Our molecular biology customers count DNA targets by splitting each sample into thousands of tiny chambers on a glass chip. We need a benchtop chip-based digital PCR instrument that fills, thermally cycles and reads these chips unattended.

1. Capacity: at least 20 chips a run, and any number from two up, in two groups with separate temperature programmes.
2. The chip is bought and fixed: 16 x 32 x 4 mm, one corner cut by 4 mm. Its inlet and outlet wells, 4.5 mm wide and 22 mm apart, open upwards. The chambers fill the middle 12 x 11 mm, 3 mm below the top. Users fill chips with 9 mm pitch multichannel pipettes.
3. Clean air at 1 bar above the room's, 1.2 bar at most, drives the liquid in from the inlet and stays on during cycling. The outlet must stay sealed. No sample may touch the instrument.
4. Forty cycles between 60 and 95 °C, with chips of a group alike within 1 °C. Filling to result: three hours at most.
5. Fluorescence read from above in at least six colours, in a lit laboratory.
6. Bench space 550 mm wide and 700 mm deep, under a shelf at 600 mm, also while open for loading. At most 60 kg, for a two-person lift.
7. Opens with one hand and at most 30 N, and stays open. Nobody can reach moving parts during a run. Chips can be recovered in a power cut.
8. Mains 100 to 240 V through an IEC C14 inlet. The laboratory's computer commands it by USB.
9. Surfaces bear wiping with 70% ethanol. Whatever holds or covers the chips lifts out without tools and bears steam at 121 °C.
10. 100 instruments a year. This is a premium product: results and service life come before cost.

The maker builds laboratory instruments, with a milling and sheet-metal shop. Hardened moulds are not affordable at this volume, and assembly is by hand.

## Design

## What the chip dictates

Chips are 16 mm wide and the pipette pitch is 9 mm, so the chips stand at 18 mm and every second cone meets a well. Six columns and two rows make a group of 12. Two groups give 24 chips.

Both wells need a seal. A ring 6.4 mm across clears the 4.5 mm well. The air then lifts each group's seal with 24 × π × 3.2² × 0.1 = 77 N at 1 bar, and 93 N at 1.2 bar. I aim for about twice that: 185 N per group, 370 N in all.

## One shuttle, three stations

| Option | Size at the limits | Result |
|---|---|---|
| Fixed chips, press and camera above the same spot | The top of the optical head stands 233 mm above the chips, so a press above it would have to lift that far | Lost: long, heavy press stroke |
| Chips move both ways under a fixed camera | 294 mm stage + 234 mm between outer columns = 528 mm; 550 mm less the side structure leaves 511 mm | Lost: too wide |
| Chips move front to back, camera moves sideways | 300 mm stage travel + 200 mm stage = 500 mm deep | Chosen |

The stage loads at the door, reads in the middle and is pressed at the back. The press then needs only 16 mm of working travel. A bridge 12 mm thick carries scanner and press between two side frames.

The stage runs on two ball rails. The left rail lies against three pins. The right one is tightened while the stage runs along it, so the two cannot bind.

## Pressing 24 chips evenly

One screw of 2 mm lead drives a lift plate on two shafts. Each group has its own platen, hung on four shoulder screws with springs. Fixed rigidly, it could turn a height error of a few tenths into a leak. These springs are soft:

- Rate: 79 000 × 1.1⁴ / (8 × 7.9³ × 5) = 5.9 N/mm each, 23.5 N/mm per platen.
- Force: 4.5 mm preload + 4 mm travel, less about half a millimetre of seal squeeze, gives 8 mm × 23.5 ≈ 185 N.
- A height error of 0.2 mm changes this by only 5 N.

Collars on the shafts are the hard stop. Under 370 N the bridge, taken as a simple beam, rises about 0.3 mm, and the shelf sinks about 0.2 mm. With lift plate and base I allow 0.6 mm, which costs each platen some 14 N and leaves about 170 N.

A loose silicone pad lies on each group. Beads on both faces seal the wells, ports pass air to the inlets only, and windows leave the chambers visible. Galleries drilled in the platen spread the air. Pad and carrier lift out, so nothing fixed touches a well. An empty pocket would leak, so it takes an aluminium blank.

## Heating and cooling

Each group sits on its own module: a flat aluminium plate, three Peltier elements of 30 x 60 mm, a finned sink and a fan. Each element has its own sensor and drive, so the ends of the plate can be trimmed against the middle. Eight screws with disc springs of 360 N press the elements: 2880 N / 5400 mm² = 0.53 MPa. They enter from below and leave the top flat.

The plate weighs 145 g. With carrier and chips a module cycles about 220 J/K. I estimate 0.9 °C/s heating and 0.5 °C/s cooling. Forty cycles over 35 °C then take 40 × (39 + 70) s = 73 minutes of ramps, leaving 107 minutes for holds, filling and reading. The plate is only 2.5 mm thick in front of and behind the elements, to save heat.

Heated platens at about 70 °C reduce condensation above the chips, and the air pressure suppresses boiling.

## Seven colours in a small head

A straight slide of seven 24 mm filter cubes sweeps at least 168 + 144 = 312 mm. Sideways, with 248 mm of scan, that makes 560 mm. Front to back, only 224 mm lie between the bulkhead and the press motor. A turret with the cubes on a 40 mm radius fits a case 124 mm square. Scan travel is ±124 mm and the outermost chambers lie at 117 + 6 = 123 mm.

Foam, a lipped door opening and chevron louvres at the fans keep room light out.

## A door that stays up and locks

The door swings up 85° on two pins. Two 25 N gas springs act on a 75 mm lever when it is open: 3.7 N·m, against roughly 1.8 N·m from a door of about 1.4 kg. Shut, they lie past centre and help the magnets hold it.

A reed switch disables the motor drivers when the door is open. A solenoid bolt locks it during a run. Current throws the bolt and a spring withdraws it, so the door is free in a power cut.

## Pieces, materials and soft tooling

| Pieces | Material | Process and what it asks |
|---|---|---|
| Base, bridge, press, carriers, thermal and optical parts | Aluminium 6061-T6 | Milled; round inside corners, few set-ups |
| Shelf, stage plate | Aluminium tooling plate | Milled, left bare; flat seats for rails |
| Side frames, blanks | Aluminium 6061-T6 | Laser-cut plate; frame threads drilled and tapped |
| Heat sinks | Aluminium 6063-T6 | Sawn profile, drilled, Peltier seats milled; gaps not too narrow for their depth |
| Covers, roof, rear panel | Steel DC01 | Laser, bend, powder coat; holes clear of the bends |
| Deck, bulkhead, tray | Aluminium 5052-H32 | Laser, bend, anodise |
| Hood | Stainless steel 304 | Laser-cut flat |
| Fascia, cheeks, door | Cast polyurethane | Soft moulds, painted; one main pull |
| Door skin | Polycarbonate | Cut, bent hot; curved one way only |
| Ducts, louvres | PA12 | Powder printed; loose powder must get out of the air passages |
| Pads, drip tray | Silicone | Vacuum-cast; round beads |
| Knobs | PEEK | Turned |

The main bought parts are the rails, stepper motors, Peltier elements, optics, camera, pump, valve, gas springs, 24 V 500 W supply and C14 inlet.

## Building it from the floor up

1. Feet, supply, filter and pillars go on the base, and the supply is wired while it can be reached.
2. Shelf, rails and stage follow, with the thermal modules, hood and drip tray.
3. Scanner and press are built on the bridge at the bench.
4. Side frames go up; bridge, board tray and beams go between them, then most of the main board's harnesses and the hoses.
5. Deck, bulkhead and fascia follow, then the carriers with their pads, the cheeks and the door, then the lock and its harness.
6. After a leak test come rear panel, side covers and roof with their earth leads, then the earth test.

## Check against the brief

| Need | Verdict |
|---|---|
| 1 Capacity | Met: 2 to 24 chips, two independent modules |
| 2 Chip and pipette | Met: pockets 0.3 mm larger than the chip, 18 mm pitch |
| 3 Air and seal | The pump gives 1.2 bar at most, through a dust trap. Force met on paper: about 170 N against 93 N; leakage, and spray from the wells on venting, to be tested |
| 4 Alike within 1 °C; three hours | To be tested; estimate 2.5 hours, if holds, filling and reading fit into 150 − 73 = 77 minutes, which has to be worked out |
| 5 Colours; lit room | Seven positions for six colours; signal and crosstalk under the one white lamp, and stray light, to be tested |
| 6 Space, shut | Met: about 445 x 630 x 497 mm over screw heads, of 550 x 700 x 600 mm; 105 mm stay free beside it for the mains plug, 70 mm behind for USB |
| 6 Space, open | Height met at 518 mm; depth missed: the door reaches 242 mm out in front, about 855 mm in all |
| 6 Mass | Estimate 48 kg; to be weighed |
| 7 Opening | Estimate 22 N; to be tested. Stays up on paper |
| 7 Guarding | Met by switch and lock; function to be tested |
| 7 Power cut | Missed while the chips are under the press: the door opens, but the self-locking press screw holds them until power returns. At the scanner they stand behind the bulkhead; drawing the stage out by hand is to be tested |
| 8 Mains, USB | Met: 100 to 240 V supply, C14 inlet, rear openings for the board's and the camera's USB; Peltier elements, heaters and fans take 288 + 48 + 14 = 350 W of 500 W, the rest serves drives and electronics |
| 9 Cleaning | Carriers, pads and blanks lift out by hand; their aluminium, PEEK and silicone bear 121 °C. Repeated steaming, and ethanol on paint and bent polycarbonate, to be tested |
| 10 Volume and tooling | Met: no hardened moulds. Cost not worked out, nor service life: wear of Peltier elements, lead nuts and moving cables needs an endurance test before release |

The design has five weak spots. The open door needs free space in front of the bench. Chips stay clamped if the power fails during cycling. Cooling is slow, because each plate carries 12 chips. In a power cut the door opens although the plates may still be hot. Small runs need many blanks: two chips take 22.

I accept only the many blanks and, if a timed run keeps to three hours, the slow cooling. The rest needs two changes that the model below does not have yet, and both hold up its release:

1. Fit a backup battery that, when the mains fail, keeps the door locked while the air vents and the plates cool, and only then lifts the press, brings the stage to the door and frees the lock. Its capacity and place have to be worked out, and no run may start unless it is charged.
2. Let the open door slide back over the roof by 855 − 630 = 225 mm, so that 700 − 630 = 70 mm stay free behind the instrument for USB plugs and exhaust air. It has 600 − 497 = 103 mm of height there; guides, springs and light seal have to be worked out anew.

design.py (build123d, millimetres) builds the pieces and their assembly, and ends with product, the parts list, where each made piece names the folder of its shop programs. Its other words: bodies: what moves as one, the first standing still; joins: how the copies of a body hold; joints: a tree, each at 0 in the pose drawn; after: joints that move first; holds_by: the pair that keeps a setting, or hand, or load; lifts_off: kept on by its weight, or free to be pulled out; stops: copies that meet at the end of a range; loops: pins that close a linkage; couples: gears, screws, belts and cables; followers: pushed along until they touch; springs: their two ends; order: each copy with the way it comes from, and how far; show: about six seconds of the product at work; comes_out: pulls right out; yearly: how many are made in a year; spec: the ratings, loads, sizes and flows of such a product; harnesses: wires and cables with their ends, holds and runs, cut to length. Part 1 of 3:

FILE: design.py
"""Chip-based digital PCR instrument: a thermal stage carries 24 chips from the door to a press, which fills them by air pressure, and to a fluorescence scanner."""
from math import atan2, degrees, dist

from build123d import *


# Housing
HALF, DEPTH, TOP = 220, 610, 497
FOOT_H, BASE_T = 18, 13
FLOOR = FOOT_H + BASE_T
SILL, EAVE, GAP = 209, 472, 0.5
CORNER_R, ROOF_R, EDGE_R = 20, 22, 4
BOW_Z, BOW_R = 229, 1300  # above BOW_Z the front leans back on this radius
SEAM_Y, SEAM_R, ROOF_Y = 23, 1050, 57.5
SHEET, BEND_R, FLANGE = 1.5, 1.5, 24
FEET = [(x, y) for x in (-150, 150) for y in (68, DEPTH - 68)]
BUTTON, INLET, SIDE_SCREW = (109, 159), (558, 98), (573, 322)  # y, z on the right side
ROCKER_AT = (15.5, -2)
SIDES = (-1, 1)

# Door
DOOR_X, STRIP_X, STRIP_Z, SHOULDER_Z, DOOR_R = 199.5, 179, 471, 466, 10
SKIN_IN, SKIN_T, DOOR_IN, JAMB_IN, FRAME_IN = 2, 3, 9, 12, 15.5  # depths behind the front
HANDLE_X, HANDLE_Z, HANDLE_H, HANDLE_END, HANDLE_BOW = 133.5, 220.5, 10, 8, 18
HANDLE_SCREWS = (-90, 90)
HINGE, DOOR_SWING = (37.5, 487), 85
ARM_X, ARM_T, POST_T = 169.5, 10, 8
POST_X = ARM_X - ARM_T / 2 - GAP - POST_T / 2
ARM_PADS = [(29, 432), (14, 280)]
STRUT_X, STRUT_TOP, STRUT_FOOT, SLEEVE_L = 185.5, (50, 413), (41, 266), 6
CATCH_X, BUMPER_X, CATCH_Z = 130, 150, 219
BOLT, BOLT_THROW = (40, 244), 7
REED, REED_OFFSET = (26, 310), 9  # its magnet faces the upper blade
LOCK_SCREWS = [(BOLT[0] + y, BOLT[1]) for y in (18, 28)]
REED_SCREWS = [(REED[0], REED[1] + z) for z in (-11, 11)]

# Chassis
FRAME_T, PLATE, PILLAR_L, COVER_POST = 8, 6, 69, 10
FRAME_OUT = HALF - SHEET - COVER_POST
FRAME_X = FRAME_OUT - FRAME_T
PANEL_X = FRAME_X - 0.3  # bent panels slide in with play, and their flanges spring out to the frames
FRAME_TOP, FRAME_BACK, TAB_X = EAVE - SHEET, DEPTH - 2 * SHEET, 215
EDGE_X = FRAME_X + FRAME_T / 2
FRAME_FEET, COVER_FEET, COVER_TOPS, COVER_BACKS = (40, 305, 585), (90, 480), (90, 330, 570), (60, 250, 440)
EAVE_SCREWS = [(s * EDGE_X, y) for s in SIDES for y in COVER_TOPS]
COVER_PINS = [(s * EDGE_X, y) for s in SIDES for y in COVER_FEET]
FASCIA_SCREWS, CHEEK_SCREWS = [(38, 60), (38, 180)], [(38, 222), (60, 415)]
BEAM_W, BEAM_H = 12, 20
BEAMS = [(51, 450), (362, 458)]
ROOF_PINS, ROOF_SCREWS, ROOF_SCREW_Z = (-110, 110), (-150, 150), 482
SHELF_Z = FLOOR + PILLAR_L + PLATE
SHELF_PILLARS = [(x, y) for x in (-126, 126) for y in (40, 360, 562)]
BRIDGE_Z, BRIDGE_T, BRIDGE_Y, BRIDGE_SCREWS = 282, 12, (308, 512), (322, 410, 498)
DECK_Z, DECK_Y, BULKHEAD_Y, TRAY_Z, TRAY_Y = 200, (24, 201), 203, 280, (526, 605)
DECK_SCREWS, BULKHEAD_SCREWS, TRAY_SCREWS = [(80, 212), (170, 212)], [(192, 245), (192, 445)], [(541, 269), (590, 269)]
SUPPLY_AT, SUPPLY_SIZE = (-5, 450), (230, 127, 41)
SUPPLY_SCREWS = [(x, y) for x in (-75, 75) for y in (-40, 40)]
EARTH_STUDS, WASHER_T, NUT_H, LUG_T, TAG_H = [(160, 590), (-186, 570), (186, 570), (-165, 510)], 0.5, 3.2, 0.8, 10  # the first takes the mains' earth alone
LUG_Z = FLOOR + WASHER_T + NUT_H
EXHAUSTS, EXHAUST_PITCH, LOUVRE_L, LOUVRE_FLANGE = [(-90, 185), (90, 185)], 105, 20, 3
AIR_INLET = (0, 170)
AIR_FILTER = (230, 182, 8)
MAIN_AT, MAIN_SIZE, MAIN_Z, BOARD_T = (55, 568), (270, 76), TRAY_Z + 8, 1.6
MAIN_HOLES = [(x, y) for x in (-130, 0, 130) for y in (-26, 26)]
USB_X, COUPLER_AT = -18, (-40, 400)

# Drives
GUIDE_H, AXIS_H, BRACKET_T, BLOCK_T, BLOCK_FEET, NUT_HOLES = 13, 33, 10, 12, (-12, 12), (-8, 8)
FAST_LEAD, FINE_LEAD, OVERRUN = 8, 2, 2
NEMA17, NEMA17_LONG, NEMA14 = (42, 40, 31), (42, 60, 31), (35, 28, 26)  # square, length, hole pitch

# Stage and thermal modules
LOAD_Y, PRESS_Y, STAGE_X, STAGE_FRONT, STAGE_BACK = 150, 450, 147, -108, 92
STAGE_Z = SHELF_Z + GUIDE_H + PLATE
STAGE_RAIL_X, STAGE_RAIL_L, STAGE_RAIL_HOLES = 100, 495, [25 * k - 237.5 for k in (0, 3, 4, *range(7, 20, 2))]
RAIL_PINS = [(-8, y) for y in (-212.5, 0, 212.5)]  # the left rail is pushed against them; the right one is tightened as the stage runs along it
STAGE_CARRIAGES = [(s * STAGE_RAIL_X, y) for s in SIDES for y in (-62, 62)]
HOOD_T, HOOD_PILLARS = 1, [(x, y) for x in (-139, 139) for y in (-100, 84)]
MODULE_X, MODULE_L = 72, 84
SINK_W, SINK_H, SINK_BASE, SINK_LEG, SINK_SEAT, FINS, FIN_T = 126, 63, 12, 7, 1, 12, 2
SINK_FEET = [(s * (SINK_W - SINK_LEG) / 2, y) for s in SIDES for y in (-30, 30)]
PELTIER, ZONES = (30, 60, 4), (-35, 0, 35)
HOT_W, HOT_T, HOT_RIM, HOT_SOLE, PROBE_Z, SINK_PROBE = 128, 6, 2.5, 62, 2, (-22, 57)
CUTOUT_X, CUTOUT_D, CUTOUT_SEAT = ZONES[-1] / 2, 4.2, 2.5
HOT_Z = SINK_H - SINK_SEAT + PELTIER[2]
HOT_SCREWS = [((k - 1.5) * ZONES[-1], y) for k in range(4) for y in (-18, 18)]
CLAMP_Z, BUSH_FLANGE, DISCS_H = SINK_H - SINK_BASE + 1, 2.5, 3.3
CARRIER_W, CARRIER_T, POCKET_FLOOR, CARRIER_PINS, KNOBS = 136, 3, 1, [(59, 26), (-59, 18)], (-63, 63)
KNOB_D, KNOB_H, FINGER_SLOT, LEAD_IN = 8, 12.5, 10, 0.5
CHIP, CHIP_PITCH, CHIP_Y, WELL_Y, OUTLET_Y, WELL_D = (16, 32, 4), 18, 22, 11, 33, 4.5
COLUMNS = [(k - 2.5) * CHIP_PITCH for k in range(6)]
POCKETS = [Rot(0, 0, turn) * Pos(x, CHIP_Y) for turn in (0, 180) for x in COLUMNS]
CHIP_TOP = STAGE_Z + HOT_Z + HOT_T + POCKET_FLOOR + CHIP[2]
DUCT_L, DUCT_FEET, FAN_T, FAN_PITCH = 20, [(-49, 16), (49, 16)], 25, 50
DRIVER_Y, DRIVER_SIZE, DRIVER_Z = -78, (120, 56), 6
DRIVER_HOLES = [(x, y) for x in (-55, 55) for y in (-23, 23)]
STAGE_SENSOR, STAGE_CLIP, FLOOR_CLIP = (-50, 535), (172, -60), (172, 240)

# Press
PLATEN, PAD_LIFT, SQUEEZE = (112, 80, 14), 12, 4
PAD_T, BEAD_R, BEAD_H, PIP_H = 2, 3.2, 0.5, 1.3
SPRING_D, SPRING_WIRE, SPRING_L, SPRING_FREE = 9, 1.1, 15, 19.5  # 185 N a platen at the hard stop
PLATEN_Z = CHIP_TOP + PAD_T + 2 * BEAD_H + PAD_LIFT
GALLERIES, CROSS_GALLERY = [(s * WELL_Y, 5) for s in SIDES], [(0, 7.5)]
PORTS, OUTLETS = ([(x, s * y) for x in COLUMNS for s in SIDES] for y in (WELL_Y, OUTLET_Y))
PLATEN_BOLTS = [(x, y) for x in (-46, 46) for y in (-28, 28)]
LIFT_Z, LIFT_T, SHAFT_X, SHAFT_L, BUSH_PITCH = PLATEN_Z + PLATEN[2] + SPRING_L, 10, 142, 48, 22.6
MANIFOLD_Y, MANIFOLD, MANIFOLD_PORTS, MANIFOLD_SCREWS = 494, (64, 26, 20), (-20, 0, 20), [(-10, 11), (10, 11)]
TRAP_X, TRAP_SCREWS, PUMP_AT, PUMP_SCREWS = -115, [(0, -13), (0, 13)], (-118, 560), [(-20, -20), (20, 20)]
PRESS_SENSOR = (0, 494)
G18, RMS, C_MOUNT = 9.73, 20.32, 25.4  # major diameters of G1/8, the RMS objective thread and the C-mount

# Optical head
OPTIC_Y, SCAN, SCAN_Y, TAIL_X = 272, 124, 398, 25
SADDLE_Z = BRIDGE_Z + GUIDE_H + PLATE
SCAN_RAILS, SCAN_RAIL_L, SCAN_RAIL_HOLES = (324, 360), 320, (-150, -50, 50, 150)
TURRET_R, CUBES, CUBE, TURRET_Z, TURRET_T, HUB_L = 40, 7, 24, 28, 4, 8
CUBE_PLACES = [Rot(0, 0, k * 360 / CUBES) * Pos(0, -TURRET_R) for k in range(CUBES)]
CUBE_SCREWS, INDEX_MAGNET = [(-8.5, -8.5), (8.5, 8.5)], (0, 30)
CASE, CASE_H, LAMP_Z, LAMP_SCREWS = 124, 42, TURRET_Z - CUBE / 2, (-19, 19)
CASE_SCREWS = [(x, TURRET_R + y) for x in (-53, 53) for y in (-53, 53)]
FOCUS_AT, FOCUS, FOCUS_GUIDE, FOCUS_ARM_T, FOCUS_GUIDE_H, UPRIGHT_T = (44, -41), 3, (20, 24, -37), 8, 10, 7.5
NOSE_Z = CHIP_TOP - 3 + 45 - SADDLE_Z  # the objective's shoulder stands 45 above the chambers
FOCUS_POST_SCREWS = [(FOCUS_GUIDE[0] + x, FOCUS_GUIDE[1] + 4) for x in (-5.5, 5.5)]
SCAN_SENSOR, FOCUS_SENSOR, TURRET_SENSOR = (-178, 342), (35, 9.5), (-15, TURRET_R + INDEX_MAGNET[1])
HEAD_CLIP = (-30, BEAMS[1][0] - OPTIC_Y)

# Bought parts
CLIP_EAR, CLIP_H = 9, 5
LENS_L, FITTING_L, STRUT_MOUTH, PRESS_SPAN, FOCUS_SPAN = 50, 14, 28, 54, 64
SENSOR_H, SENSOR_GAP = 12, 0.5  # the gap that is left at a hard stop

PITCH = {3: 0.5, 4: 0.7, 5: 0.8, 6: 1, 8: 1.25, G18: 0.907, RMS: 0.706, C_MOUNT: 0.794}
UP, DOWN, LEFT, RIGHT, FRONT, BACK = (0, 0, 1), (0, 0, -1), (-1, 0, 0), (1, 0, 0), (0, -1, 0), (0, 1, 0)
ABOVE, BELOW = (Align.CENTER, Align.CENTER, Align.MIN), (Align.CENTER, Align.CENTER, Align.MAX)
CUT = Mode.SUBTRACT
SUNK_IN, SUNK_DEEP = 0.09, 1  # countersunk heads lie this far below the face; deep over the carriages


def seats(way, level, points=((0, 0),)):
    """Places on a face that looks along way at that level; points give the other two coordinates."""
    k = [abs(v) for v in way].index(1)
    across = RIGHT if k == 2 else Vector(UP).cross(Vector(way))
    return [Plane((*p[:k], level, *p[k:]), across, way).location for p in points]


def both_sides(x, points, inward=False):
    return [p for s in SIDES for p in seats((-s if inward else s, 0, 0), s * x, points)]


def within(frames, places):
    return [frame * place for frame in frames for place in places]


def square(pitch, centres=((0, 0),)):
    return [(u + i * pitch / 2, v + j * pitch / 2) for u, v in centres for i in SIDES for j in SIDES]


def moved(points, *centres):
    return [(u + x, v + y) for u, v in centres for x, y in points]


def row(values, v=0):
    return [(u, v) for u in values]


STAGE = Pos(0, LOAD_Y, STAGE_Z)
MODULE_CENTRES = row((-MODULE_X, MODULE_X))
MODULES = [STAGE * Pos(x, y) for x, y in MODULE_CENTRES]
CARRIERS = within(MODULES, [Pos(0, 0, HOT_Z + HOT_T)])
CHIP_SEATS = within(within(CARRIERS, POCKETS), seats(UP, POCKET_FLOOR))
SAMPLES, BLANKS = CHIP_SEATS[20:22], CHIP_SEATS[:20] + CHIP_SEATS[22:]  # the smallest run; each of the 24 pockets takes a chip
PADS = within(CARRIERS, seats(UP, POCKET_FLOOR + CHIP[2] + BEAD_H))
GALLERY_MOUTHS = both_sides(PLATEN[0] / 2, GALLERIES) + seats(FRONT, -PLATEN[1] / 2, CROSS_GALLERY) + seats(BACK, PLATEN[1] / 2, CROSS_GALLERY)
HEAD = Pos(0, OPTIC_Y, SADDLE_Z)
TURRET = HEAD * Pos(0, TURRET_R, TURRET_Z)
PLATENS = [Pos(x, PRESS_Y, PLATEN_Z) for x, _ in MODULE_CENTRES]
SHAFTS = row((-SHAFT_X, SHAFT_X), PRESS_Y)
VALVE_BLOCK = Pos(0, MANIFOLD_Y, BRIDGE_Z)
STAGE_RAILS = row((-STAGE_RAIL_X, STAGE_RAIL_X), (LOAD_Y + PRESS_Y) / 2)
STAGE_TRAVEL = PRESS_Y - LOAD_Y

# Each drive's frame lies on its motor's face, with z along the screw.
STAGE_MOTOR_Y, SCAN_MOTOR_X = PRESS_Y + STAGE_BACK + OVERRUN + BRACKET_T, -(SCAN + TAIL_X + BRACKET_T)
STAGE_DRIVE = seats(FRONT, STAGE_MOTOR_Y, [(0, SHELF_Z + AXIS_H)])[0]
SCAN_DRIVE = seats(RIGHT, SCAN_MOTOR_X, [(SCAN_Y, BRIDGE_Z + AXIS_H)])[0]
PRESS_DRIVE = seats(DOWN, BRIDGE_Z, [(0, PRESS_Y)])[0]
FOCUS_DRIVE = HEAD * seats(DOWN, 0, [FOCUS_AT])[0]
TURRET_DRIVE = HEAD * seats(DOWN, CASE_H, [(0, TURRET_R)])[0]
STAGE_SPAN, SCAN_SPAN, STAGE_NUT_Y = STAGE_MOTOR_Y - LOAD_Y - STAGE_FRONT + OVERRUN, 2 * (SCAN + TAIL_X) + BRACKET_T, 72
END_BLOCKS = [STAGE_DRIVE * Pos(0, 0, STAGE_SPAN), SCAN_DRIVE * Pos(0, 0, SCAN_SPAN)]
NUT_BLOCKS = [STAGE_DRIVE * Pos(0, 0, STAGE_MOTOR_Y - LOAD_Y - STAGE_NUT_Y - BLOCK_T / 2), SCAN_DRIVE * Pos(0, 0, -SCAN_MOTOR_X - BLOCK_T / 2)]
FAST_NUTS = within(NUT_BLOCKS, [Pos(0, 0, BLOCK_T)])
FINE_NUTS = [Pos(0, PRESS_Y, LIFT_Z + LIFT_T), HEAD * Pos(*FOCUS_AT, NOSE_Z + FOCUS_ARM_T)]
FOCUS_SLIDE = Plane(FOCUS_GUIDE, UP, FRONT).location
FOCUS_BLOCK_HOLES, FOCUS_RAIL_HOLES = [(x, y) for x in (-5, 5) for y in (-7.5, 7.5)], (-20, 20)

STRUT_SHUT = dist(STRUT_TOP, STRUT_FOOT)
STRUT_OPEN = (Vector(0, *HINGE) + (Vector(0, *STRUT_TOP) - Vector(0, *HINGE)).rotate(Axis.X, -DOOR_SWING) - Vector(0, *STRUT_FOOT)).length
STRUT_LEAN = degrees(atan2(STRUT_TOP[0] - STRUT_FOOT[0], STRUT_TOP[1] - STRUT_FOOT[1]))
STRUTS = [Pos(s * STRUT_X, *STRUT_FOOT) * Rot(-STRUT_LEAN, 0, 0) for s in SIDES]


# ---- Features

def holes(places, d, depth):
    with Locations(*places):
        Cylinder(d / 2, depth, align=BELOW, mode=CUT)


def tapped(places, d, depth):
    """Blind threads, drilled three pitches deeper."""
    holes(places, d, depth)
    holes(places, round(d - PITCH[d], 1), depth + 3 * PITCH[d])


def countersunk(places, depth, below=SUNK_IN):
    """Seats of ISO 10642 M3 screws."""
    with Locations(*places):
        CounterSinkHole(1.7, 1.12 * 3 + below, depth, 90)


def bosses(places, d, height):
    with Locations(*places):
        Cylinder(d / 2, height, align=ABOVE)


def block(x, y, z, mode=Mode.ADD):
    with Locations((min(x), min(y), min(z))):
        Box(*(abs(b - a) for a, b in (x, y, z)), align=Align.MIN, mode=mode)


def patch(u, v, r=0, mode=Mode.ADD):
    with Locations((sum(u) / 2, sum(v) / 2)):
        size = abs(u[1] - u[0]), abs(v[1] - v[0])
        RectangleRounded(*size, r, mode=mode) if r else Rectangle(*size, mode=mode)


def pierce(points, d):
    with Locations(*points):
        Circle(d / 2, mode=CUT)


def folded(plane, points, span, radius=BEND_R):
    """Adds sheet that is bent along its middle line, between two levels over the plane."""
    with BuildSketch(plane.offset(span[0])) as section:
        with BuildLine():
            FilletPolyline(*points, radius=radius + SHEET / 2)
        trace(line_width=SHEET)
    extrude(section.sketch, span[1] - span[0], dir=plane.z_dir)


def behind_front(depth):
    """All that lies deeper than this behind the bowed front."""
    with BuildPart() as room:
        with BuildSketch(Plane.YZ):
            with Locations((BOW_R, BOW_Z)):
                Circle(BOW_R - depth)
            patch((-10, DEPTH), (BOW_Z, TOP + 10), mode=Mode.INTERSECT)
            patch((depth, DEPTH), (0, BOW_Z))
        extrude(amount=HALF + 10, both=True)
    return room.part


def bowed(outline, near, far):
    """The layer between two depths behind the front, within an outline seen from the front."""
    return (extrude(Plane.XZ * outline, 100, dir=BACK, mode=Mode.PRIVATE) & behind_front(near)) - behind_front(far)


def turned(*steps, bore=0):
    """A round piece from steps of (diameter, from, to)."""
    with BuildPart() as piece:
        for d, z0, z1 in steps:
            bosses(seats(UP, z0), d, z1 - z0)
        if bore:
            Hole(bore / 2)
    return piece.part


# ---- Housing and chassis

def make_base():
    with BuildPart() as base:
        with BuildSketch() as plan:
            patch((-HALF, HALF), (0, DEPTH))
            fillet(plan.vertices().group_by(Axis.Y)[0], CORNER_R)
            fillet(plan.vertices().group_by(Axis.Y)[-1], BEND_R + SHEET)
            with Locations(AIR_INLET), GridLocations(22, 0, 10, 1):
                SlotOverall(160, 10, rotation=90, mode=CUT)  # air inlet
            pierce(FEET, 8)
            pierce(EARTH_STUDS, 4)
            pierce([(FLOOR_CLIP[0] - CLIP_EAR, FLOOR_CLIP[1])], 3)
            pierce(COVER_PINS, 5)
            pierce([(s * EDGE_X, y) for s in SIDES for y in FRAME_FEET] + SHELF_PILLARS + moved(SUPPLY_SCREWS, SUPPLY_AT), 4.5)
        extrude(amount=BASE_T)
    return base.part


def make_side_frame():
    # The same plate stands on both sides
    with BuildPart() as frame:
        with BuildSketch(Plane.YZ):
            patch((0, FRAME_BACK), (FLOOR, FRAME_TOP))
            patch((0, ROOF_Y + 6), (SHOULDER_Z - 2, TOP), 4, CUT)
            for a, b in zip(FRAME_FEET, FRAME_FEET[1:]):
                patch((a + 20, b - 20), (0, FLOOR + 8), 6, CUT)
            for y, z in [((60, 290), (60, 190)), ((320, 594), (60, 245)), ((225, 400), (300, 435)), ((430, 560), (300, 435))]:
                patch(y, z, 6, CUT)
            pierce(FASCIA_SCREWS + CHEEK_SCREWS + DECK_SCREWS + BULKHEAD_SCREWS + TRAY_SCREWS + [SIDE_SCREW], 4)
            pierce(moved([(0, -5), (0, 5)], *BEAMS) + row(BRIDGE_SCREWS, BRIDGE_Z - BRIDGE_T / 2), 4.5)
            pierce([STRUT_FOOT], 5)
            pierce(LOCK_SCREWS + REED_SCREWS, 3)
            for y, z in BOLT, REED:
                patch((0, y + 4), (z - 4, z + 4), 3, CUT)  # for the leads
        extrude(amount=FRAME_T / 2, both=True)
        add(behind_front(FRAME_IN), mode=Mode.INTERSECT)
        for way, level, places in (DOWN, FLOOR, FRAME_FEET), (UP, FRAME_TOP, COVER_TOPS), (BACK, FRAME_BACK, COVER_BACKS):
            tapped(seats(way, level, [(0, v) for v in places]), 4, 9)
    return frame.part


def make_beam():
    # The front one carries the hinges and the roof's pins, the rear one the scanner's cable
    with BuildPart() as beam:
        Box(2 * FRAME_X, BEAM_W, BEAM_H)
        tapped(both_sides(FRAME_X, [(0, -5), (0, 5)]), 4, 10)
        holes(seats(BACK, BEAM_W / 2, [(s * POST_X, z) for s in SIDES for z in (-5, 5)]), 4.5, BEAM_W)
        holes(seats(BACK, BEAM_W / 2, row(ROOF_PINS)), 4, BEAM_W)
        tapped(seats(BACK, BEAM_W / 2, [(HEAD_CLIP[0], -6)]), 3, 7)
    return beam.part


def make_fascia():
    inner = FRAME_OUT + GAP
    with BuildPart() as fascia:
        with BuildSketch(Plane.XY.offset(FLOOR)) as plan:
            patch((-HALF, HALF), (0, SEAM_Y))
            fillet(plan.vertices().group_by(Axis.Y)[0], CORNER_R)
        extrude(amount=SILL - FLOOR)
        block((-inner, inner), (FRAME_IN - GAP, SEAM_Y), (FLOOR, SILL), CUT)
        block((-FRAME_X, FRAME_X), (5, SEAM_Y), (FLOOR + 5, SILL - 5), CUT)
        block((-195, 195), (JAMB_IN, JAMB_IN + 7), (SILL - 5, CATCH_Z + 8))  # door stop and light trap
        holes(seats(FRONT, JAMB_IN, row((-CATCH_X, CATCH_X), CATCH_Z)), 10.2, 3)
        for s in SIDES:
            block((s * 68, s * 72), (5, 18), (FLOOR, SILL))  # rib
            block((s * inner, s * TAB_X), (SEAM_Y, 48), (FLOOR + 10, SILL - 10))  # tongue
            block((s * inner, s * (HALF - SHEET - GAP)), (SEAM_Y, SEAM_Y + 6), (FLOOR + 10, SILL - 10))
        holes(both_sides(TAB_X, FASCIA_SCREWS), 5, TAB_X - FRAME_OUT)
    return fascia.part


def before_seam(shift):
    """Seen from the side: what lies in front of the seam between cheek and cover, moved back by shift."""
    with BuildSketch(Plane.YZ) as area:
        with BuildLine():
            low, high = (SEAM_Y + shift, SILL), (ROOF_Y - GAP + shift, EAVE)
            Polyline(high, (high[0], TOP + 5), (-5, TOP + 5), (-5, 0), (low[0], 0), low)
            RadiusArc(low, high, SEAM_R)
        make_face()
    return area.sketch


def make_right_cheek():
    inner, soffit = DOOR_X + 1.5, SHOULDER_Z + 1.5
    with BuildSketch() as lip:
        patch((DOOR_X - 3.5, inner + 1), (SILL + GAP, SHOULDER_Z - 12))
    with BuildPart() as rebate:  # the cover's edge lies on it
        extrude(before_seam(6), HALF, dir=RIGHT)
        extrude(before_seam(-2), HALF, dir=RIGHT, mode=CUT)
        block((TAB_X, HALF - SHEET - 0.2), (0, 100), (SILL + GAP, SHOULDER_Z - 2), Mode.INTERSECT)
    with BuildPart() as cheek:
        add(behind_front(0))
        block((STRIP_X + 1, HALF), (-5, 100), (SILL + GAP, TOP + 5), Mode.INTERSECT)
        outer = cheek.faces().sort_by(Axis.X)[-1].edges()
        fillet([e for e in outer if e.center().Y < CORNER_R], CORNER_R)
        with BuildSketch(Plane.XZ) as front:
            patch((0, HALF), (0, TOP))
            fillet(front.vertices().group_by(Axis.Y)[-1].sort_by(Axis.X)[-1], ROOF_R)
            patch((-50, inner), (-50, soffit), DOOR_R + 1.5, CUT)
        extrude(amount=-100, mode=Mode.INTERSECT)
        extrude(before_seam(0), HALF, dir=RIGHT, mode=Mode.INTERSECT)
        opening = [e for e in cheek.edges() if STRIP_X + 2 < e.center().X < inner + 0.1 and SILL + 1 < e.center().Z < soffit + 0.1]
        chamfer([e for e in opening if e.bounding_box().max.Y < SEAM_Y], 3)
        add(behind_front(FRAME_IN - GAP) & Box(2 * TAB_X, 200, 2 * (SHOULDER_Z - 1), mode=Mode.PRIVATE), mode=CUT)
        add([bowed(lip.sketch, JAMB_IN, FRAME_IN - GAP), rebate.part])
        for y, z in CHEEK_SCREWS:
            block((FRAME_OUT, TAB_X), (y - 33 if z > BOW_Z else JAMB_IN, y + 8), (z - 9, z + 9))  # tabs
        holes(seats(RIGHT, TAB_X, CHEEK_SCREWS), 5, TAB_X - FRAME_OUT)
    return cheek.part


def make_left_cheek():
    return mirror(make_right_cheek(), Plane.YZ)


def side_cover():
    mid, tip, edge = HALF - SHEET / 2, HALF - FLANGE, BEND_R + SHEET
    with BuildPart() as cover:
        low, high = FLOOR + SHEET / 2, EAVE - SHEET / 2
        folded(Plane.XZ, [(tip, low), (mid, low), (mid, high), (tip, high)], (edge + GAP - DEPTH, 0))
        folded(Plane.XY, [(mid, 500), (mid, DEPTH - SHEET / 2), (tip, DEPTH - SHEET / 2)], (FLOOR + edge + GAP, EAVE - edge - GAP))
        extrude(before_seam(GAP), HALF, dir=RIGHT, mode=CUT)
        block((0, HALF), (0, ROOF_Y), (EAVE - edge - GAP, TOP), CUT)
        for y in FRAME_FEET:
            block((0, FRAME_OUT + GAP), (y - 25, y + 25), (FLOOR, FLOOR + SHEET), CUT)
        holes(seats(UP, EAVE, [(EDGE_X, y) for y in COVER_TOPS]) + seats(BACK, DEPTH, [(EDGE_X, z) for z in COVER_BACKS]), 5, SHEET)
        with BuildSketch(Plane.XY.offset(FLOOR)), Locations(*[(EDGE_X, y) for y in COVER_FEET]):
            SlotOverall(9, 5.4, rotation=90)  # they drop over the pins in the base
        extrude(amount=SHEET, mode=CUT)
        holes(seats(RIGHT, HALF, [SIDE_SCREW]), 5, SHEET)
    return cover.part


def make_left_cover():
    return mirror(side_cover(), Plane.YZ)


def make_right_cover():
    with BuildPart() as cover:
        add(side_cover())
        holes(seats(RIGHT, HALF, [BUTTON]), 19.2, SHEET)
        with Locations(*seats(RIGHT, HALF, [INLET])):
            Box(27.2, 52.2, SHEET, align=BELOW, mode=CUT)
    return cover.part


def make_roof():
    x, z, lip = HALF - SHEET / 2, TOP - SHEET / 2, BEND_R + 2 * SHEET
    with BuildPart() as roof:
        folded(Plane.XZ, [(-x, EAVE + GAP), (-x, z), (x, z), (x, EAVE + GAP)], (-DEPTH, -ROOF_Y), ROOF_R - SHEET)
        for y, way, half, foot in (ROOF_Y, 1, 140, BEAMS[0][1] - 8), (DEPTH, -1, 180, ROOF_SCREW_Z - 8):  # flanges
            block((-half - 2, half + 2), (y, y + way * lip), (EAVE, TOP), CUT)
            folded(Plane.YZ, [(y + way * 20, z), (y + way * SHEET / 2, z), (y + way * SHEET / 2, foot)], (-half, half))
        holes(seats(FRONT, ROOF_Y, row(ROOF_PINS, BEAMS[0][1])), 4.5, SHEET)
        holes(seats(BACK, DEPTH, row(ROOF_SCREWS, ROOF_SCREW_Z)), 5, SHEET)
    return roof.part


def make_rear_panel():
    with BuildPart() as panel:
        with BuildSketch(Plane.XZ) as face:
            patch((4 - HALF, HALF - 4), (FLOOR + GAP, TOP - 4))
            fillet(face.vertices().group_by(Axis.Y)[-1], ROOF_R - 4)
            for z in range(-49, 50, 7):
                length = round((57**2 - z**2) ** 0.5) - 3
                with Locations(*moved([(0, z)], *EXHAUSTS)), GridLocations(length + 6, 0, 2, 1):
                    SlotOverall(length, 4, mode=CUT)
            pierce(square(EXHAUST_PITCH, EXHAUSTS), 6)
            pierce([(s * EDGE_X, z) for s in SIDES for z in COVER_BACKS], 5)
            pierce(row(ROOF_SCREWS, ROOF_SCREW_Z), 5.4)
            pierce([COUPLER_AT], 22.2)
            with Locations((MAIN_AT[0] + USB_X, MAIN_Z + BOARD_T + 5.5)):
                RectangleRounded(15, 14, 1, mode=CUT)  # USB-B
        extrude(amount=-SHEET)
    return panel.part


def make_deck():
    # Its rims stiffen it; the stage comes up to the opening
    x, z = PANEL_X - SHEET / 2, SHEET / 2
    with BuildPart() as deck:
        folded(Plane.XZ, [(-x, 20), (-x, z), (x, z), (x, 20)], (-DECK_Y[1], -DECK_Y[0] - 4))
        folded(Plane.YZ, [(60, z), (DECK_Y[0] + z, z), (DECK_Y[0] + z, 14)], (4 - FRAME_X, FRAME_X - 4))
        with BuildSketch():
            patch((-STAGE_X, STAGE_X), (LOAD_Y - 52, 300), 8)
        extrude(amount=SHEET, mode=CUT)
        holes(both_sides(PANEL_X, moved(DECK_SCREWS, (0, -DECK_Z))), 5, SHEET)
    return deck.part


def make_bulkhead():
    # It keeps hands and light from the scanner
    x, y = PANEL_X - SHEET / 2, SHEET / 2
    with BuildPart() as wall:
        folded(Plane.XY, [(-x, -19), (-x, y), (x, y), (x, -19)], (DECK_Z + 21, FRAME_TOP - 1))
        block((FLANGE + 1 - HALF, HALF - FLANGE - 1), (0, SHEET), (FRAME_TOP - 1, TOP - SHEET - 1))
        holes(both_sides(PANEL_X, moved(BULKHEAD_SCREWS, (-BULKHEAD_Y, 0))), 5, SHEET)
    return wall.part


def make_tray():
    x, z = PANEL_X - SHEET / 2, SHEET / 2
    with BuildPart() as tray:
        folded(Plane.XZ, [(-x, -19), (-x, z), (x, z), (x, -19)], (4 - TRAY_Y[1], -4 - TRAY_Y[0]))
        front, back = TRAY_Y[0] + z, TRAY_Y[1] - z
        folded(Plane.YZ, [(front, -12), (front, z), (back, z), (back, -12)], (4 - FRAME_X, FRAME_X - 4))
        holes(both_sides(PANEL_X, moved(TRAY_SCREWS, (0, -TRAY_Z))), 5, SHEET)
        holes(seats(UP, SHEET, moved(MAIN_HOLES, MAIN_AT) + moved(PUMP_SCREWS, PUMP_AT)), 4.2, SHEET)
    return tray.part


def make_air_filter():
    # Black open-cell foam keeps lint and light from the air inlet
    with BuildPart() as mat:
        with BuildSketch():
            RectangleRounded(*AIR_FILTER[:2], 6)
        extrude(amount=AIR_FILTER[2])
    return mat.part


def make_louvre():
    # Its chevrons let air out to the fan and no light in
    wall, half = 1.5, LOUVRE_L / 2
    with BuildPart() as louvre:
        with BuildSketch(Plane.YZ), GridLocations(8, 0, 15, 1):
            Polygon((-5, 0), (wall - 5, 0), (5 + wall, half), (wall - 5, LOUVRE_L), (-5, LOUVRE_L), (5, half), align=None)
        extrude(amount=60, both=True)
        Cylinder(57, LOUVRE_L, align=ABOVE, mode=Mode.INTERSECT)
        add(turned((117, 0, LOUVRE_L), bore=113))
        with BuildSketch():
            RectangleRounded(120, 120, 4)
            pierce([(0, 0)], 115)
            pierce(square(EXHAUST_PITCH), 6)
        extrude(amount=LOUVRE_FLANGE)
    return louvre.part


def make_pillar():
    with BuildPart() as pillar:
        Cylinder(6, PILLAR_L, align=ABOVE)
        chamfer(pillar.edges().filter_by(GeomType.CIRCLE), 0.5)
        tapped(seats(UP, PILLAR_L) + seats(DOWN, 0), 4, 9)
    return pillar.part


def make_shelf():
    # Closed over the supply, open over the air inlet
    with BuildPart() as shelf:
        with BuildSketch():
            patch((-142, 142), (26, 572), 6)
            for y in (60, 200), (220, 360):
                patch((-80, 80), y, 10, CUT)
            feet = row(BLOCK_FEET, STAGE_MOTOR_Y - BRACKET_T / 2) + row(BLOCK_FEET, STAGE_MOTOR_Y - STAGE_SPAN - BLOCK_T / 2)
            pierce(SHELF_PILLARS + feet, 4.5)
            pierce(moved([(0, y) for y in STAGE_RAIL_HOLES], *STAGE_RAILS) + [STAGE_SENSOR], 3)
            pierce(moved(RAIL_PINS, STAGE_RAILS[0]), 4)
        extrude(amount=-PLATE)
    return shelf.part


def make_bridge():
    # It carries the scanner in front and the press behind
    with BuildPart() as bridge:
        with BuildSketch():
            patch((-FRAME_X, FRAME_X), BRIDGE_Y)
            with Locations(*moved(MODULE_CENTRES, (0, PRESS_Y))):
                RectangleRounded(64, 36, 9, mode=CUT)
            pierce([(0, PRESS_Y)], 22.5)
            pierce(SHAFTS, 21.5)
            pierce(square(NEMA17[2], [(0, PRESS_Y)]), 3.4)
            pierce([(SCAN_MOTOR_X + x, SCAN_Y + y) for x in (BRACKET_T / 2, SCAN_SPAN + BLOCK_T / 2) for y in BLOCK_FEET], 4.5)
            pierce(square(BUSH_PITCH, SHAFTS), 4)
            pierce([(x, y) for x in SCAN_RAIL_HOLES for y in SCAN_RAILS] + [SCAN_SENSOR, PRESS_SENSOR], 3)
            pierce(moved(MANIFOLD_SCREWS, (0, MANIFOLD_Y)) + moved(TRAP_SCREWS, (TRAP_X, MANIFOLD_Y)), 3)
        extrude(amount=-BRIDGE_T)
        tapped(both_sides(FRAME_X, row(BRIDGE_SCREWS, -BRIDGE_T / 2)), 4, 10)
    return bridge.part


# ---- Door

def door_outline(shoulder, top, foot_r):
    with BuildSketch() as outline:
        patch((-DOOR_X, DOOR_X), (SILL + 1, shoulder))
        fillet(outline.vertices().group_by(Axis.Y)[-1], DOOR_R)
        fillet(outline.vertices().group_by(Axis.Y)[0], foot_r)
        patch((-STRIP_X, STRIP_X), (shoulder - 1, top))
        pierce(row(HANDLE_SCREWS, HANDLE_Z), 5)
    return outline.sketch


def make_door_skin():
    with BuildPart() as skin:
        layer = bowed(door_outline(SHOULDER_Z, STRIP_Z - 0.3, DOOR_R), SKIN_IN, SKIN_IN + SKIN_T)
        thicken([face for face in layer.faces() if face.area > 1000 and face.normal_at().Y < -0.9], -SKIN_T)
    return skin.part


def make_door():
    with BuildPart() as door:
        block((-STRIP_X, STRIP_X), (0, ROOF_Y - 3.5), (STRIP_Z, TOP))
        add(behind_front(0), mode=Mode.INTERSECT)
        low, high = door.edges().filter_by(Axis.X).sort_by(Axis.Y)[:2]
        fillet(high, EDGE_R)
        fillet(door.edges().filter_by(Axis.X).sort_by(Axis.Y)[0], 1.5)
        block((-STRIP_X, STRIP_X), (HINGE[0] - 6.5, 100), (STRIP_Z, TOP - 3.5), CUT)  # room for the hinges
        add(bowed(door_outline(SHOULDER_Z - 6, STRIP_Z + 4, 2), SKIN_IN + SKIN_T, DOOR_IN))
        for y, z in ARM_PADS:
            bosses(seats(FRONT, y, row((-ARM_X, ARM_X), z)), 14, 6)
            holes(seats(BACK, y, row((-ARM_X, ARM_X), z)), 5.8, 12)
        for place in DOOR_MAGNETS:
            bosses([place * Pos(0, 0, -2.5)], 15, 5.5)
            holes([place * Pos(0, 0, 3)], 10.2, 3)
    return door.part


DOOR_MAGNETS = seats(BACK, JAMB_IN - 4, row((-CATCH_X, CATCH_X), CATCH_Z)) + seats(BACK, JAMB_IN + 2, [(186, REED[1] + REED_OFFSET)])


def make_handle():
    with BuildPart() as handle:
        with BuildSketch() as plan:
            with BuildLine():
                Polyline((-HANDLE_X, -HANDLE_END), (-HANDLE_X, 0), (HANDLE_X, 0), (HANDLE_X, -HANDLE_END))
                ThreePointArc((HANDLE_X, -HANDLE_END), (0, -HANDLE_BOW), (-HANDLE_X, -HANDLE_END))
            make_face()
            fillet(plan.vertices().group_by(Axis.Y)[0], 1.5)
        extrude(amount=HANDLE_H / 2, both=True)
        with BuildSketch(Plane.XY.offset(-HANDLE_H / 2)), Locations((0, -8)):
            SlotOverall(140, 9)  # finger groove
        extrude(amount=4, mode=CUT)
        tapped(seats(BACK, 0, row(HANDLE_SCREWS)), 4, 7)
    return handle.part


def make_door_arm():
    # It stiffens the door, and takes hinge pin, gas spring and lock bolt
    (y1, z1), (y2, z2) = ARM_PADS
    with BuildPart() as arm:
        with BuildSketch(Plane.YZ) as side:
            Polygon((34, HINGE[1]), (34, z1 + 16), (y1, z1 + 9), (y1, z1 - 9), (y2, z2 + 9), (y2, 234), (52, 234), (52, 254), (y2 + 10, z2 - 14),
                    (y2 + 10, z2 + 12), (35, 385), (58, 405), (58, 420), (y1 + 10, z1 - 9), (y1 + 10, z1 + 8), (43, z1 + 14), (43, HINGE[1]), align=None)
            fillet(side.vertices().filter_by(lambda v: v.Y < HINGE[1]), 4.5)
            with Locations(HINGE):
                Circle(5.5)
            fillet(side.vertices().sort_by_distance((34, HINGE[1] - 4, 0))[0], 4.5)
            pierce([HINGE], 4)
            pierce([STRUT_TOP], 5)
            with Locations((BOLT[0], BOLT[1] - 10)):
                SlotCenterToCenter(22, 8, rotation=90, mode=CUT)
        extrude(amount=ARM_T / 2, both=True)
        for y, z in ARM_PADS:
            holes(seats(FRONT, y, [(0, z)]), 4.5, 10)
    return arm.part


def make_hinge_post():
    back, z = BEAMS[0][0] - BEAM_W / 2, BEAMS[0][1]
    with BuildPart() as post:
        with BuildSketch(Plane.YZ) as side:
            Polygon((back - 10, HINGE[1]), (back - 10, z - 10), (back, z - 10), (back, z + 10), (43, z + 16), (43, HINGE[1]), align=None)
            with Locations(HINGE):
                Circle(5.5)
            fillet([side.vertices().sort_by_distance(p)[0] for p in ((back - 10, HINGE[1] - 5, 0), (43, z + 16, 0))], 4.5)
            pierce([HINGE], 5)
        extrude(amount=POST_T / 2, both=True)
        holes(seats(BACK, back, [(0, z - 5), (0, z + 5)]), 4, 10)
    return post.part


def make_strut_spacer():
    return turned((12, 0, STRUT_X - SLEEVE_L / 2 - ARM_X - ARM_T / 2), bore=5.3)


def make_strut_foot_spacer():
    # It holds the gas spring clear of the door switch and the cheek
    return turned((12, 0, FRAME_X - STRUT_X - SLEEVE_L / 2), bore=5.3)


# ---- Drives, with z along the screw

def upright(width, below, above, thickness):
    with BuildPart() as piece:
        with BuildSketch() as face:
            patch((-width / 2, width / 2), (-below, above))
            fillet(face.vertices().group_by(Axis.Y)[-1], 4)
        extrude(amount=thickness)
        tapped(seats(FRONT, -below, row(BLOCK_FEET, thickness / 2)), 4, 10)
    return piece.part


def make_motor_bracket():
    with BuildPart() as bracket:
        add(upright(NEMA17[0], AXIS_H, NEMA17[0] / 2, BRACKET_T))
        holes(seats(UP, BRACKET_T), 22.5, BRACKET_T)  # NEMA 17
        holes(seats(UP, BRACKET_T, square(NEMA17[2])), 3.4, BRACKET_T)
        holes(seats(UP, BRACKET_T, square(NEMA17[2])), 6.5, 4)
    return bracket.part


def make_end_block():
    with BuildPart() as end:
        add(upright(34, AXIS_H, 14, BLOCK_T))
        holes(seats(UP, BLOCK_T), 13, BLOCK_T)
        holes(seats(DOWN, 0), 16.03, 5)  # bearing 625
    return end.part


def make_nut_block():
    with BuildPart() as nut_block:
        add(upright(34, AXIS_H - GUIDE_H - PLATE, 12, BLOCK_T))
        holes(seats(UP, BLOCK_T), 10.5, BLOCK_T)
        holes(seats(UP, BLOCK_T, [(0, y) for y in NUT_HOLES]), 3, BLOCK_T)
    return nut_block.part


# ---- Stage

def make_stage_plate():
    with BuildPart() as plate:
        with BuildSketch() as plan:
            patch((-STAGE_X, STAGE_X), (STAGE_FRONT, STAGE_BACK))
            patch((0, STAGE_CLIP[0] + 8), (STAGE_CLIP[1] - 12, STAGE_CLIP[1] + 12))
            fillet(plan.vertices(), 6)
            pierce(moved(SINK_FEET, *MODULE_CENTRES) + square(20, STAGE_CARRIAGES), 3.4)
            pierce(HOOD_PILLARS + row(BLOCK_FEET, STAGE_NUT_Y), 4.5)
            pierce(moved(moved(DRIVER_HOLES, (0, DRIVER_Y)) + moved(DUCT_FEET, (0, MODULE_L / 2)), *MODULE_CENTRES), 3)
            pierce([(STAGE_CLIP[0] - CLIP_EAR, STAGE_CLIP[1])], 3)
        extrude(amount=-PLATE)
        holes(seats(UP, 0, square(20, STAGE_CARRIAGES)), 6.5, PLATE / 2)
    return plate.part


def sink_section():
    pitch = (SINK_W - 2 * SINK_LEG + FIN_T) / (FINS + 1)
    with BuildSketch() as section:
        patch((-SINK_W / 2, SINK_W / 2), (0, SINK_H), 0.5)
        patch((SINK_LEG - SINK_W / 2, SINK_W / 2 - SINK_LEG), (0, 6), mode=CUT)
        with GridLocations(pitch, 0, FINS + 1, 1):
            SlotOverall(2 * (SINK_H - SINK_BASE), pitch - FIN_T, rotation=90, mode=CUT)
    return section.sketch


def make_heat_sink():
    with BuildPart() as sink:
        extrude(Plane.XZ * sink_section(), MODULE_L / 2, both=True)
        with BuildSketch(Plane.XY.offset(SINK_H)), Locations(*row(ZONES)):
            Rectangle(PELTIER[0] + 0.4, PELTIER[1] + 0.4)
            with GridLocations(PELTIER[0] - 5.6, PELTIER[1] + 0.4, 2, 2):
                Circle(3)  # corner reliefs
        extrude(amount=-SINK_SEAT, mode=CUT)
        tapped(seats(DOWN, 0, SINK_FEET), 3, 7)
        holes(seats(DOWN, 0, HOT_SCREWS), 8.5, CLAMP_Z)
        holes(seats(UP, SINK_H, HOT_SCREWS), 4.1, SINK_BASE)
        holes(seats(FRONT, -MODULE_L / 2, [SINK_PROBE]), 2.1, 20)
    return sink.part


def make_thermal_plate():
    with BuildPart() as plate:
        with BuildSketch():
            RectangleRounded(HOT_W, MODULE_L, 3)
            pierce(CARRIER_PINS, 4)
        extrude(amount=HOT_T)
        for s in SIDES:  # only the sole on the Peltier elements keeps its full thickness
            block((-HOT_W, HOT_W), (s * HOT_SOLE / 2, s * MODULE_L), (0, HOT_T - HOT_RIM), CUT)
        holes(seats(UP, HOT_T, HOT_SCREWS), 3, HOT_T)
        holes(seats(FRONT, -HOT_SOLE / 2, row(ZONES, PROBE_Z)), 2.1, 20)
        with BuildSketch(), Locations((CUTOUT_X, -HOT_SOLE / 2)):
            SlotOverall(20, CUTOUT_D + 0.5, rotation=90)
        extrude(amount=CUTOUT_SEAT, mode=CUT)
    return plate.part


def make_duct():
    """z runs from the sink to the fan."""
    with BuildPart() as duct:
        with BuildSketch():
            Rectangle(SINK_W, SINK_H)
        with BuildSketch(Plane.XY.offset(DUCT_L)):
            Rectangle(SINK_H, SINK_H)
        loft()
        for x, z in DUCT_FEET:
            block((x * 0.6, x * 8 / 7), (-SINK_H / 2, 3 - SINK_H / 2), (0, DUCT_L + 2))
        with BuildSketch():
            patch((SINK_LEG - SINK_W / 2, SINK_W / 2 - SINK_LEG), (3 - SINK_H / 2, SINK_H / 2 - 4), 6)
        with BuildSketch(Plane.XY.offset(DUCT_L)):
            RectangleRounded(56, 56, 26)
        loft(mode=CUT)
        bosses(seats(DOWN, DUCT_L, square(FAN_PITCH)), 7, 10)
        holes(seats(UP, DUCT_L, square(FAN_PITCH)), 2.3, 10)
        holes(seats(FRONT, -SINK_H / 2, DUCT_FEET), 3.6, 3)
    return duct.part


def make_hood():
    with BuildPart() as hood:
        with BuildSketch():
            patch((-STAGE_X, STAGE_X), (STAGE_FRONT, STAGE_BACK), 6)
            with Locations(*MODULE_CENTRES):
                RectangleRounded(HOT_W + 4, MODULE_L + 4, 5, mode=CUT)
            pierce(HOOD_PILLARS, 4.5)
        extrude(amount=HOOD_T)
    return hood.part


def make_drip_tray():
    """Its collars seal the hood to both thermal plates, and its rim keeps spills where they can be wiped up."""
    with BuildPart() as tray:
        with BuildSketch():
            RectangleRounded(2 * STAGE_X, MODULE_L + 32, 6)
        extrude(amount=3.5)
        with BuildSketch(Plane.XY.offset(1.5)):
            RectangleRounded(2 * STAGE_X - 4, MODULE_L + 28, 4)
        extrude(amount=2, mode=CUT)
        with BuildSketch(), Locations(*MODULE_CENTRES):
            RectangleRounded(HOT_W + 4, MODULE_L + 4, 5)
        extrude(amount=-HOOD_T)
        with BuildSketch(), Locations(*MODULE_CENTRES):
            RectangleRounded(HOT_W, MODULE_L, 3)
        extrude(amount=2, both=True, mode=CUT)
    return tray.part


def chip_outline(play=0):
    with BuildSketch() as outline:
        Rectangle(CHIP[0], CHIP[1])
        chamfer(outline.vertices().group_by(Axis.Y)[-1].sort_by(Axis.X)[-1], 4)  # the key
        fillet(outline.vertices(), 2)
        if play:
            offset(amount=play)
    return outline.sketch


def make_carrier():
    """A slot along each pair of pockets lets fingers take a chip by its ends."""
    pocket = chip_outline(0.15)
    with BuildPart() as carrier:
        with BuildSketch():
            RectangleRounded(CARRIER_W, MODULE_L, 4)
        extrude(amount=CARRIER_T)
        with BuildSketch(Plane.XY.offset(POCKET_FLOOR)):
            with Locations(*POCKETS):
                add(pocket)
            with Locations(*row(COLUMNS)):
                Rectangle(FINGER_SLOT, MODULE_L)
        extrude(amount=CARRIER_T, mode=CUT)
        chamfer(carrier.edges().group_by(Axis.Z)[-1], LEAD_IN)
        for pin, d in zip(seats(DOWN, 0, CARRIER_PINS), (4.1, 4.4)):
            with Locations(pin):
                CounterSinkHole(d / 2, 3.75, CARRIER_T, 90)
        countersunk(seats(DOWN, 0, row(KNOBS)), CARRIER_T)
    return carrier.part


def make_blank():
    """It fills a pocket that has no chip, and shuts its port."""
    with BuildPart() as blank:
        extrude(chip_outline(), CHIP[2])
    return blank.part


def make_pad():
    """30 Shore A; it lies on the chips and leaves with them. Beads seal both wells of each chip, and the taller pips push the rising platen off the beads."""
    with BuildPart() as pad:
        with BuildSketch():
            RectangleRounded(CARRIER_W, PLATEN[1], 3)
            RectangleRounded(28, PLATEN[1] + 22, 4)  # tabs to peel it off by
            pierce(PORTS, 2)
            with Locations(*POCKETS):
                RectangleRounded(13, 12, 1.5, mode=CUT)  # windows over the chambers
            with Locations(*row([s * (KNOBS[1] + 5) for s in SIDES])):
                SlotCenterToCenter(10, KNOB_D + 0.2, mode=CUT)
        extrude(amount=PAD_T)
        for z in 0.8 - BEAD_H, PAD_T + BEAD_H - 0.8:
            with Locations(*seats(UP, z, PORTS + OUTLETS)):
                Torus(BEAD_R, 0.8)
        with Locations((0, 0, PAD_T + PIP_H - 1.5)), GridLocations(CHIP_PITCH, 2 * CHIP_Y, len(COLUMNS) + 1, 2):
            Sphere(1.5)
    return pad.part


def make_knob():
    with BuildPart() as knob:
        Cylinder(KNOB_D / 2, KNOB_H, align=ABOVE)
        chamfer(knob.edges().filter_by(GeomType.CIRCLE), 0.5)
        tapped(seats(DOWN, 0), 3, 8)
    return knob.part


# ---- Press

def make_lift_plate():
    with BuildPart() as plate:
        with BuildSketch():
            RectangleRounded(2 * SHAFT_X + 24, PLATEN[1], 6)
            with Locations(*MODULE_CENTRES):
                RectangleRounded(64, 36, 9, mode=CUT)
            pierce(moved(PLATEN_BOLTS, *MODULE_CENTRES), 5.2)
            pierce(row((-SHAFT_X, SHAFT_X)), 4.5)
            pierce([(0, 0)], 10.5)
            pierce([(0, y) for y in NUT_HOLES], 3)
        extrude(amount=LIFT_T)
        with BuildSketch(Plane.XY.offset(LIFT_T)):
            patch((-14, 14), (14, 60), 7)  # faces the home sensor
        extrude(amount=-SENSOR_GAP, mode=CUT)
    return plate.part

def make_platen():
    """Galleries lead clean air from the hose to the twelve inlet wells."""
    with BuildPart() as platen:
        with BuildSketch():
            RectangleRounded(*PLATEN[:2], 3)
        extrude(amount=PLATEN[2])
        holes(seats(RIGHT, PLATEN[0] / 2, GALLERIES), 5, PLATEN[0])
        holes(seats(BACK, PLATEN[1] / 2, CROSS_GALLERY), 5, PLATEN[1])
        holes(GALLERY_MOUTHS, 6, 8)
        holes(seats(DOWN, 0, PORTS), 2, 4)
        tapped(seats(UP, PLATEN[2]), G18, 6.5)
        tapped(seats(UP, PLATEN[2], PLATEN_BOLTS), 4, 9.5)
    return platen.part


def make_platen_spring():
    return turned((SPRING_D, 0, SPRING_L), bore=SPRING_D - 2 * SPRING_WIRE)


def make_stop_collar():
    return turned((20, 0, 4), bore=4.5)


def make_manifold():
    length, width, height = MANIFOLD
    with BuildPart() as manifold:
        block((-length / 2, length / 2), (-10, width - 10), (0, height))
        holes(seats(RIGHT, length / 2, [(0, height / 2)]), 4.2, length)
        holes(both_sides(length / 2, [(0, height / 2)]), 5, 6)
        tapped(seats(UP, height, row(MANIFOLD_PORTS)), 5, 6.5)
        holes(seats(UP, height, MANIFOLD_SCREWS), 3.4, height)
    return manifold.part


# ---- Optical head, with its origin on the optical axis, on top of the saddle

SADDLE_SCREWS = square(20, [(0, y - OPTIC_Y) for y in SCAN_RAILS])


def make_saddle():
    with BuildPart() as saddle:
        with BuildSketch() as plan:
            patch((-CASE / 2, CASE / 2), (FOCUS_AT[1] - 19, TURRET_R + CASE / 2))
            patch((-TAIL_X, TAIL_X), (0, SCAN_Y - OPTIC_Y + 19))
            fillet(plan.vertices(), 2.5)
            pierce([(0, 0)], 18)
            pierce([FOCUS_AT], 22.5)  # NEMA 14
            pierce(square(NEMA14[2], [FOCUS_AT]), 3.4)
            pierce([(0, SCAN_Y - OPTIC_Y + y) for y in BLOCK_FEET], 4.5)
            pierce(CASE_SCREWS + [FOCUS_SENSOR], 3)
        extrude(amount=-PLATE)
        countersunk(seats(UP, 0, SADDLE_SCREWS), PLATE, SUNK_DEEP)
        countersunk(seats(UP, 0, FOCUS_POST_SCREWS), PLATE)
    return saddle.part


def make_turret_case():
    with BuildPart() as case:
        with BuildSketch(), Locations((0, TURRET_R)):
            RectangleRounded(CASE, CASE, 4)
        extrude(amount=CASE_H)
        holes(seats(DOWN, 0, [(0, TURRET_R)]), CASE - 10, CASE_H - PLATE)
        holes(seats(UP, CASE_H), C_MOUNT, PLATE)
        holes(seats(UP, CASE_H, [(0, TURRET_R)]), 22.5, PLATE)  # NEMA 14
        holes(seats(UP, CASE_H, square(NEMA14[2], [(0, TURRET_R)])), 3.4, PLATE)
        holes(seats(UP, CASE_H, [TURRET_SENSOR]), 3, PLATE)
        tapped(seats(UP, CASE_H, [(HEAD_CLIP[0], HEAD_CLIP[1] + 2)]), 3, 7)
        holes(seats(UP, CASE_H, CASE_SCREWS), 3.4, CASE_H)
        holes(seats(UP, CASE_H, CASE_SCREWS), 6.5, CASE_H - 20)
        holes(seats(FRONT, TURRET_R - CASE / 2, [(0, LAMP_Z)]), 20, 8)
        holes(seats(FRONT, TURRET_R - CASE / 2, row(LAMP_SCREWS, LAMP_Z)), 3, 10)
    return case.part


def make_turret():
    with BuildPart() as turret:
        Cylinder(TURRET_R + 14.5, TURRET_T, align=ABOVE)
        Cylinder(9, HUB_L, align=BELOW)
        Hole(2.5)
        holes(within(CUBE_PLACES, seats(UP, TURRET_T)), 16, TURRET_T)
        holes(within(CUBE_PLACES, seats(UP, TURRET_T, CUBE_SCREWS)), 3.4, TURRET_T)
        holes(seats(UP, TURRET_T, [INDEX_MAGNET]), 6.1, 2)
        holes(seats(BACK, 9, [(0, -HUB_L / 2)]), 3, 8)
    return turret.part


def make_focus_post():
    x, y, z = FOCUS_GUIDE
    with BuildPart() as post:
        block((x - 10, x + 10), (y - 8, y + 8), (z - 25, -PLATE))
        block((x - 10, x + 10), (y - 8, y), (z - 14.5 - FOCUS, z + 14.5 + FOCUS), CUT)  # its shoulders stop the carriage
        block((x - 5, x + 5), (y - 8, y), (z - 25, -PLATE), CUT)
        holes(within([FOCUS_SLIDE], seats(UP, 0, row(FOCUS_RAIL_HOLES))), 3, 8)
        tapped(seats(UP, -PLATE, FOCUS_POST_SCREWS), 3, 7)
    return post.part


def make_focus_arm():
    (x, y), gx, back = FOCUS_AT, FOCUS_GUIDE[0], FOCUS_GUIDE[1] - FOCUS_GUIDE_H
    with BuildPart() as arm:
        with BuildSketch(Plane.XY.offset(NOSE_Z)) as plan:
            Polygon((-15, back), (-15, -12), (x - 11, y - 13), (x + 13, y - 13), (x + 13, y + 13), (gx + 16, back), align=None)
            fillet(plan.vertices(), 4)
            pierce([(0, 0)], RMS)
            pierce([FOCUS_AT], 10.5)
            pierce([(x, y + v) for v in NUT_HOLES], 3)
        extrude(amount=FOCUS_ARM_T)
        block((gx - 11, gx + 11), (back - UPRIGHT_T, back), (NOSE_Z + FOCUS_ARM_T, -PLATE - SENSOR_H - SENSOR_GAP - FOCUS))
        holes(within([FOCUS_SLIDE], seats(UP, FOCUS_GUIDE_H + UPRIGHT_T, FOCUS_BLOCK_HOLES)), 3.4, UPRIGHT_T)
    return arm.part
